A builder of oil-filled distribution transformers needs a porcelain insulator for an outdoor bushing that takes a 20 kV, 630 A winding lead through the earthed tank cover. They want 20,000 a year, bare. They fit all metal and rubber themselves.

**Electrical:** highest voltage 24 kV, 125 kV impulse, 50 kV wet. Air is lightly polluted: at least 16 mm of outside surface path per kV (384 mm), and 220 mm clear through air from cap to clamp.

**Room:** at most 350 mm above the cover without the terminal, 90 mm below it and 190 mm across. One fitter lifts it, so 8 kg at most.

**Loads:** 1,000 N sideways in test, 113 mm beyond the insulator's top. Oil at up to 1 bar inside.

**Their fittings (DIN 42532, EN 50180):**
- Cover hole 90 mm, six M10 studs on a 140 mm circle, flat gasket 4 mm thick.
- Clamping pieces for a collar rim 25 mm thick, with feet sloping 15 degrees.
- M20 terminal bolt, put in from the oil end, with a 36 mm collar and two opposite key ribs. It needs a 24.5 mm passage, 30.5 mm over the ribs, each within 1 mm, with 3 mm radius at the ribs. The nut is tightened to 30 Nm and the bolt must not turn.
- Brass cap with vent screw, on a rubber ring made for a 90 degree cone 40 mm across at its mouth.
- A 20 mm copper rod in a paper tube hangs from the bolt. A shaped fibre washer at the bolt's collar lets air past, and trapped air must reach the cap.

We are an insulator works. Our kiln leaves sizes scattered by 3% either way, and we grind at most 0.5 mm off a fired face.

## Design

**What the brief comes down to**

The insulator has three zones: a stem in oil, a clamped collar at the cover, and an air end in rain. The hard cases are surface length within 350 mm of height, the sideways pull at the terminal, and fits that must survive 3% of kiln scatter. Heights below are from the oil end.

**Design decisions**

1. **One body of alumina porcelain, group C120.** A separate flange cemented to a porcelain tube would add a joint that has to hold oil. The customer's clamp needs only a collar, which can be turned from the same clay. C120 is stronger than ordinary quartz porcelain, and I hold bending stress to 15 MPa.

2. **Three sheds on an 85 mm trunk.** A plain cylinder at the full 350 mm loses 4 mm to the gasket and about 30 mm to the collar. That leaves 316 mm of surface against 384 mm. On a body 385 mm long, two sheds at the full 190 mm would give about 440 mm, but the clay blank would need (190/165)² = 1.33 times the section, and each shed would overhang the trunk by 52.5 mm. Three sheds of 165, 160 and 155 mm give about 449 mm from the foot of the trunk to the top face, with 40 mm of overhang at most. Their lower edges stand at 155, 245 and 330 mm, and the body is 385 mm long.

3. **Sheds that drain and can be fired.** The tops slope 30 degrees to run water off. Each rim has a 6 mm radius and hangs 2.9 mm below the flat underside, so water drips there instead of running inward. The largest shed is about 30 mm thick where it meets the trunk, so it carries its own overhang in the kiln. Root radii are 10 mm below and 12 mm above, and 20 mm where the top shed runs into the neck.

4. **A 42 mm main bore.** The bolt's 36 mm collar must pass and then sit flat. A 38 mm bore with a 1.5 mm corner radius leaves a flat only 35 mm across, so the collar would ride on the radius. At 42 mm the flat is 39 mm, or 37.8 mm when fired 3% small. The wall is 20.25 mm at the cover and 21.5 mm in the trunk. From the rod to the outside of the spigot there are 31 mm of oil, paper and porcelain, a mean of 125/31 = 4 kV/mm on impulse. The oil at the rod takes about three times that, so the customer's paper tube has to be worked out for it.

5. **The bolt's shoulder 35 mm below the top.** Here the bore ends inside the root of the top shed, with about 38 mm of porcelain round it. With a 20 mm head the bore would run up towards the neck and leave about 13 mm. The nut squeezes the head between cap and collar, so it is compressed lengthwise, while the rubber ring pushes its lip outward. At 30 Nm an M20 thread pulls about 30/(0.2 × 0.020) = 7,500 N. The flat under the collar is 364 mm² outside the rounded edges, which gives a mean of 21 MPa, and more where the fibre washer is shaped to let air past.

6. **Two notches that lock the bolt and pass air.** They run the whole height of the bolt hole, so the air has an open way up through the porcelain. Hole and notches are cut 0.4 mm over size across, because 0.2 mm of glaze goes on each wall. Edges are sponged to 1.5 mm radius, which leads the ribs in from below.

7. **A seat with an unbroken outer band.** The notches run out in the foot of the cone. Outside 31.8 mm diameter the cone is whole, which leaves about 5.4 mm along the slant for the rubber. Stopping the notches below the cone would give a wider band but narrow the air path. The neck is 50 mm across at the top. The cap rides on the ring, so the narrow top face is no seat and needs no grinding.

8. **A collar of 123 mm.** The studs leave 130 mm between them. Fired 3% large, the collar is 126.7 mm and still goes in. Its rim is 25 mm thick and its shoulder slopes 15 degrees to match the clamping pieces. The gasket land runs from 94.5 to 119 mm diameter, 12.25 mm wide.

9. **A relief groove inside the land, 6 mm wide and 3 mm deep.** It lets the grinding wheel run out and replaces a sharp corner at the collar's root.

10. **A ribbed stem, 76 mm long.** Four round grooves of 4 mm radius leave five ribs and add about 12 mm to the surface path under oil. Deeper grooves would add more, but the wall at their floors is already down to 17 mm. The ribs are 84 mm across, or 86.5 mm fired large, and enter the 90 mm hole. A plain 82.5 mm spigot stands in the cover.

**Making, at 20,000 a year**

Pressing cannot release the undercut sheds, and slip casting is slow in walls of 20 mm. So the body is turned.

1. Extrude a hollow blank under vacuum and dry it leather-hard. This asks for one straight axis and a through bore.
2. Turn outside and bore, cut the notches and sponge the edges. All sizes are cut larger by the shrinkage, and inner corners get radii.
3. Dry slowly. Fairly even walls in stem and trunk help against cracking.
4. Glaze, leaving the end face and the gasket land bare.
5. Fire once, standing on the flat oil end.
6. Grind the gasket land and end face with a diamond wheel, within 0.5 mm each. The stem's length keeps its kiln scatter, since 0.5 mm cannot correct it.
7. Gauge, then test for cracks and flashover.

No parts are bought for the insulator.

**Assembly by the customer**

1. Join rod, tube and fibre washer to the bolt.
2. Push the bolt up the bore until its ribs enter the notches.
3. Fit ring, cap and nut.
4. Lay the flange gasket and lower the stem through the cover.
5. Centre the collar between the studs, fit the clamping pieces and tighten evenly.
6. Fill with oil, vent and close the screw.

**Check against the brief**

- Height above cover: met, 385 − 76 + 4 = 313 mm, or 322 mm fired large.
- Depth below cover: met, 72 mm, or 74 mm fired large, where 90 mm is allowed.
- Diameter: met, 165 mm, or 170 mm fired large.
- Mass: met, about 6.1 kg against 8 kg.
- Surface path: met, 449 mm, or 435 mm fired small.
- Air clearance: to be tested with the customer's clamp fitted. The bare height is 279 mm, or 271 mm fired small, so the clamp fittings may rise about 50 mm above the trunk's foot.
- 125 kV impulse and 50 kV wet: to be tested.
- 1,000 N sideways: to be tested. At the trunk's foot, 1,000 × 392 / 56,700 mm³ = 6.9 MPa. At the foot of the cone, if the porcelain takes all the bending, 1,000 × 120.5 / 12,600 mm³ = 9.6 MPa. The thinner lip above, which the rubber ring also pushes outward, needs the test. Before that, its hoop tension under the nut's 7,500 N has to be worked out; if it is too high, the neck must be thicker.
- Oil at 1 bar: the trunk sees only 0.1 × (42.5² + 21²)/(42.5² − 21²) = 0.16 MPa. The tightness of both seals is to be tested.
- Cover hole and studs: met, with 86.5 mm in the 90 mm hole and 126.7 mm between the studs when fired large.
- Clamping pieces: the slope matches, but the 25 mm rim varies by 0.75 mm either way, so their grip is to be tested.
- Bolt passage: met in the hole, 23.8 to 25.2 mm within 23.5 to 25.5 mm, and in the notch radius, 2.9 to 3.1 mm for 3 mm. Over the notches it is to be tested by gauge: 29.6 to 31.4 mm leaves under 0.1 mm to spare at either limit, which uneven glaze can use up.
- Bolt held at 30 Nm, ring seat and venting: the shapes match; function to be tested with the customer's fittings.
- 3% scatter: met by the stem, collar and bores; the notches and the clamps' grip are to be tested, as above, and so is the ring's fit in a seat 38.8 to 41.2 mm across.
- 0.5 mm grinding: to be tested, whether 0.5 mm is enough to true both ground faces.
- 20,000 a year: the route is chosen for it; output to be proved in a first run.

**Weak spots I accept**

- The surface path suits light pollution only. The next level needs 480 mm.
- The spigot has 3.75 mm of play a side, while the collar has 3.5 mm to the studs. The hole alone does not centre the body, so the fitter must.
- The notches take width from the top seal. Whether the 5.4 mm left holds oil at 1 bar stays open until it is tried with the customer's ring.

design.py (build123d, millimetres) builds the pieces and their assembly, and ends with product, the parts list, where each made piece names the folder of its shop programs. Its other words: order: each copy with the way it comes from, and how far; stands: false if it is held, hung or bolted down; mounted: what a wall, door or bench holds; part_of: the larger machine; yearly: how many are made in a year; spec: the ratings, loads, sizes and flows of such a product; tools: tool points with their payload.

FILE: design.py
from math import atan, cos, degrees, hypot, radians, sin, tan

from build123d import *


LENGTH = 385
EDGE_R = 2
GLAZE = 0.2  # thickness
TERMINAL_REACH = 113  # of the fitted bolt beyond the top face

# Oil end
STEM_L = 76
STEM_D = 84  # over the ribs; enters the 90 tank hole of a 24 kV, 630 A bushing, DIN 42532
SPIGOT_D = 82.5
RIB_R = 3.5
FOOT_R = 3
GROOVES = 4
GROOVE_R = 4
GROOVE_START = 11
GROOVE_PITCH = 14

# Collar
COLLAR_D = 123  # lies inside six M10 studs on a circle of 140, DIN 42532
COLLAR_T = 25
RELIEF_R = 3
SHOULDER_SLOPE = 15  # seat of the clamping pieces
SHOULDER_ROOT_R = 5

# Air end
TRUNK_D = 85
SHED_D = [165, 160, 155]
SHED_Z = [155, 245, 330]  # lower edges
RIM_R = 6
DRIP_ANGLE = 45
DRIP_BLEND_R = 4
UNDER_ROOT_R = 10
SHED_SLOPE = 30
UPPER_ROOT_R = 12
NECK_D = 50  # the terminal's cap rides on the ring gasket, clear of the top face
NECK_TAPER = 10
NECK_ROOT_R = 20
LIP_R = 1  # both edges of the top face

# Inside
BORE_D = 42
MOUTH_CHAMFER = 3.5
BORE_CORNER_R = 1.5  # at both ends
BOLT_HOLE_D = 24.5  # when glazed, for the M20 terminal bolt of DIN 42532
BOLT_HOLE_L = 35
NOTCH_SPAN = 30.5  # when glazed, for the bolt's two key ribs
NOTCH_R = 3  # when glazed
SPONGE_R = 1.5  # every edge of the bolt hole and its notches
SEAT_D = 40  # 90 degree cone, which the thick ring gasket of DIN 42532 fills to its mouth


def corners(section, d):
    """The corners of a half section that lie on diameter d, from the oil end upward."""
    return section.vertices().filter_by(lambda corner: abs(2 * corner.X - d) < 0.01).sort_by(Axis.Y)


def make_porcelain_body():
    """Stands along z on its oil end, as in the kiln."""
    last_rib = GROOVE_START + (GROOVES - 0.5) * GROOVE_PITCH
    collar_top = STEM_L + COLLAR_T
    shoulder_rise = COLLAR_D / 2 * tan(radians(SHOULDER_SLOPE))
    trunk_l = SHED_Z[-1] + RIM_R - collar_top
    head = LENGTH - BOLT_HOLE_L
    neck_flare = BOLT_HOLE_L * tan(radians(NECK_TAPER))
    hole_d = BOLT_HOLE_D + 2 * GLAZE

    with BuildPart() as body:
        with BuildSketch(Plane.XZ) as section:
            # Stem, ribbed to lengthen the leakage path under oil
            Rectangle(STEM_D / 2, last_rib, align=Align.MIN)
            with Locations([(STEM_D / 2, GROOVE_START + i * GROOVE_PITCH) for i in range(GROOVES)]):
                Circle(GROOVE_R, mode=Mode.SUBTRACT)
            fillet(corners(section, STEM_D)[1:-1], RIB_R)
            fillet(corners(section, STEM_D)[0], FOOT_R)

            # The last rib rolls over into the plain spigot, which stands in the tank hole
            with Locations((STEM_D / 2 - RIB_R, last_rib)):
                Circle(RIB_R)
            with Locations((0, last_rib)):
                Rectangle(SPIGOT_D / 2, STEM_L - last_rib, align=Align.MIN)
            fillet(corners(section, SPIGOT_D)[0], GROOVE_R)

            # Collar, with a relief groove inside its gasket face
            Polygon((0, STEM_L), (COLLAR_D / 2, STEM_L), (COLLAR_D / 2, collar_top), (0, collar_top + shoulder_rise), align=None)
            fillet(corners(section, COLLAR_D), EDGE_R)
            with Locations((SPIGOT_D / 2 + RELIEF_R, STEM_L)):
                Circle(RELIEF_R, mode=Mode.SUBTRACT)

            # Trunk
            with Locations((0, collar_top)):
                Rectangle(TRUNK_D / 2, trunk_l, align=Align.MIN)
            fillet(corners(section, TRUNK_D)[0], SHOULDER_ROOT_R)

            # Sheds: a conical top, a round rim that hangs down as a drip bead, a flat underside
            for d, z in zip(SHED_D, SHED_Z):
                with BuildLine():
                    rim = CenterArc((d / 2 - RIM_R, z + RIM_R), RIM_R, 90 - SHED_SLOPE, SHED_SLOPE - 180 - DRIP_ANGLE)
                    drip = JernArc(rim @ 1, rim % 1, DRIP_BLEND_R, DRIP_ANGLE)
                    top, under = rim @ 0, drip @ 1
                    Polyline(under, (0, under.Y), (0, top.Y + top.X * tan(radians(SHED_SLOPE))), top)
                make_face()
            fillet(corners(section, TRUNK_D)[1::2], UNDER_ROOT_R)
            fillet(corners(section, TRUNK_D)[2::2], UPPER_ROOT_R)

            # Neck
            Polygon((0, head), (NECK_D / 2 + neck_flare, head), (NECK_D / 2, LENGTH), (0, LENGTH), align=None)
            fillet(section.vertices().group_by(Axis.Y)[-2], NECK_ROOT_R)
            fillet(corners(section, NECK_D), LIP_R)

            # Oil bore, up to the shoulder on which the bolt's collar bears
            Rectangle(BORE_D / 2, head, align=Align.MIN, mode=Mode.SUBTRACT)
            chamfer(corners(section, BORE_D)[0], MOUTH_CHAMFER)
            fillet(corners(section, BORE_D), BORE_CORNER_R)

            # Bolt hole and the seat of the ring gasket
            Rectangle(hole_d / 2, LENGTH, align=Align.MIN, mode=Mode.SUBTRACT)
            chamfer(corners(section, hole_d)[-1], (SEAT_D - hole_d) / 2)
            fillet(corners(section, SEAT_D), LIP_R)
        revolve(axis=Axis.Z)

        # Key notches keep the bolt from turning and pass air. As is usual for this type they run
        # out in the foot of the cone, and the ring gasket seals on the unbroken band outside them.
        with BuildSketch(Plane.XY.offset(head)):
            with PolarLocations(NOTCH_SPAN / 2 - NOTCH_R, 2, start_angle=90):
                Circle(NOTCH_R + GLAZE)
        extrude(amount=BOLT_HOLE_L, mode=Mode.SUBTRACT)

        # Edges sponged round before firing: they lead the bolt and its ribs in below, and spare the rubber above
        fillet(body.edges().filter_by(lambda edge: 2 * hypot(edge.center().X, edge.center().Y) < NOTCH_SPAN + SPONGE_R), SPONGE_R)
    return body.part


LEAN = atan((SHED_D[0] - SHED_D[1]) / 2 / (SHED_Z[1] - SHED_Z[0]))
FOOT_HEIGHT = RIM_R + (SHED_D[0] / 2 - RIM_R) * cos(LEAN) + (SHED_Z[0] + RIM_R) * sin(LEAN)
LYING = Location((0, 0, FOOT_HEIGHT), (0, 90 + degrees(LEAN), 0))
AXIS = [cos(LEAN), 0, -sin(LEAN)]


def on_axis(z):
    return list((LYING * Pos(0, 0, z)).position)


if __name__ == "__main__":
    porcelain_body = make_porcelain_body()
    assembly = Compound(children=[
        LYING * porcelain_body,  # Porcelain body-1
    ])

product = {
    "name": "Porcelain insulator for a 20 kV, 630 A transformer bushing",
    "yearly": 20000,
    "part_of": "oil-filled distribution transformer",
    "pieces": {"Porcelain body": {
        "folder": "porcelain_body",
        "material": "porcelain",  # alumina porcelain C120
        "finish": "#341714 gloss glaze",  # the foot and the gasket face are bare and pale
    }},
    "stands": False, "mounted": ["Porcelain body-1"],
    "order": [{"put": ["Porcelain body-1"]}],
    "spec": {
        "size": [LENGTH, SHED_D[0], SHED_D[0]],
        "grams": 6100,
        # Ratings with the transformer builder's bolt, cap, gaskets and clamp fitted; 24 kV is the highest voltage of a 20 kV system.
        "volts": 24000, "amps": 630, "hz": 50, "ka": 15.75, "bil_kv": 125,
        "mates": [["Porcelain body-1", "bushing 24/630", on_axis(STEM_L), AXIS]],
        "swap": {"pull": AXIS, "grip": "Porcelain body-1", "live": False, "tools": True},
        "loads": [{"on": "Porcelain body-1", "newtons": 1000, "way": [0, 0, -1], "at": on_axis(LENGTH + TERMINAL_REACH)},  # cantilever test
                  {"in": "Porcelain body-1", "bar": 1}],
        # Oil rises in the bore and drives the air past the bolt's shaped fibre washer and up the notches to the cap's vent screw.
        "flows": [{"of": "mineral oil", "bar": 1, "in": on_axis(1), "out": on_axis(LENGTH - 1), "bore": 20}],
    },
}
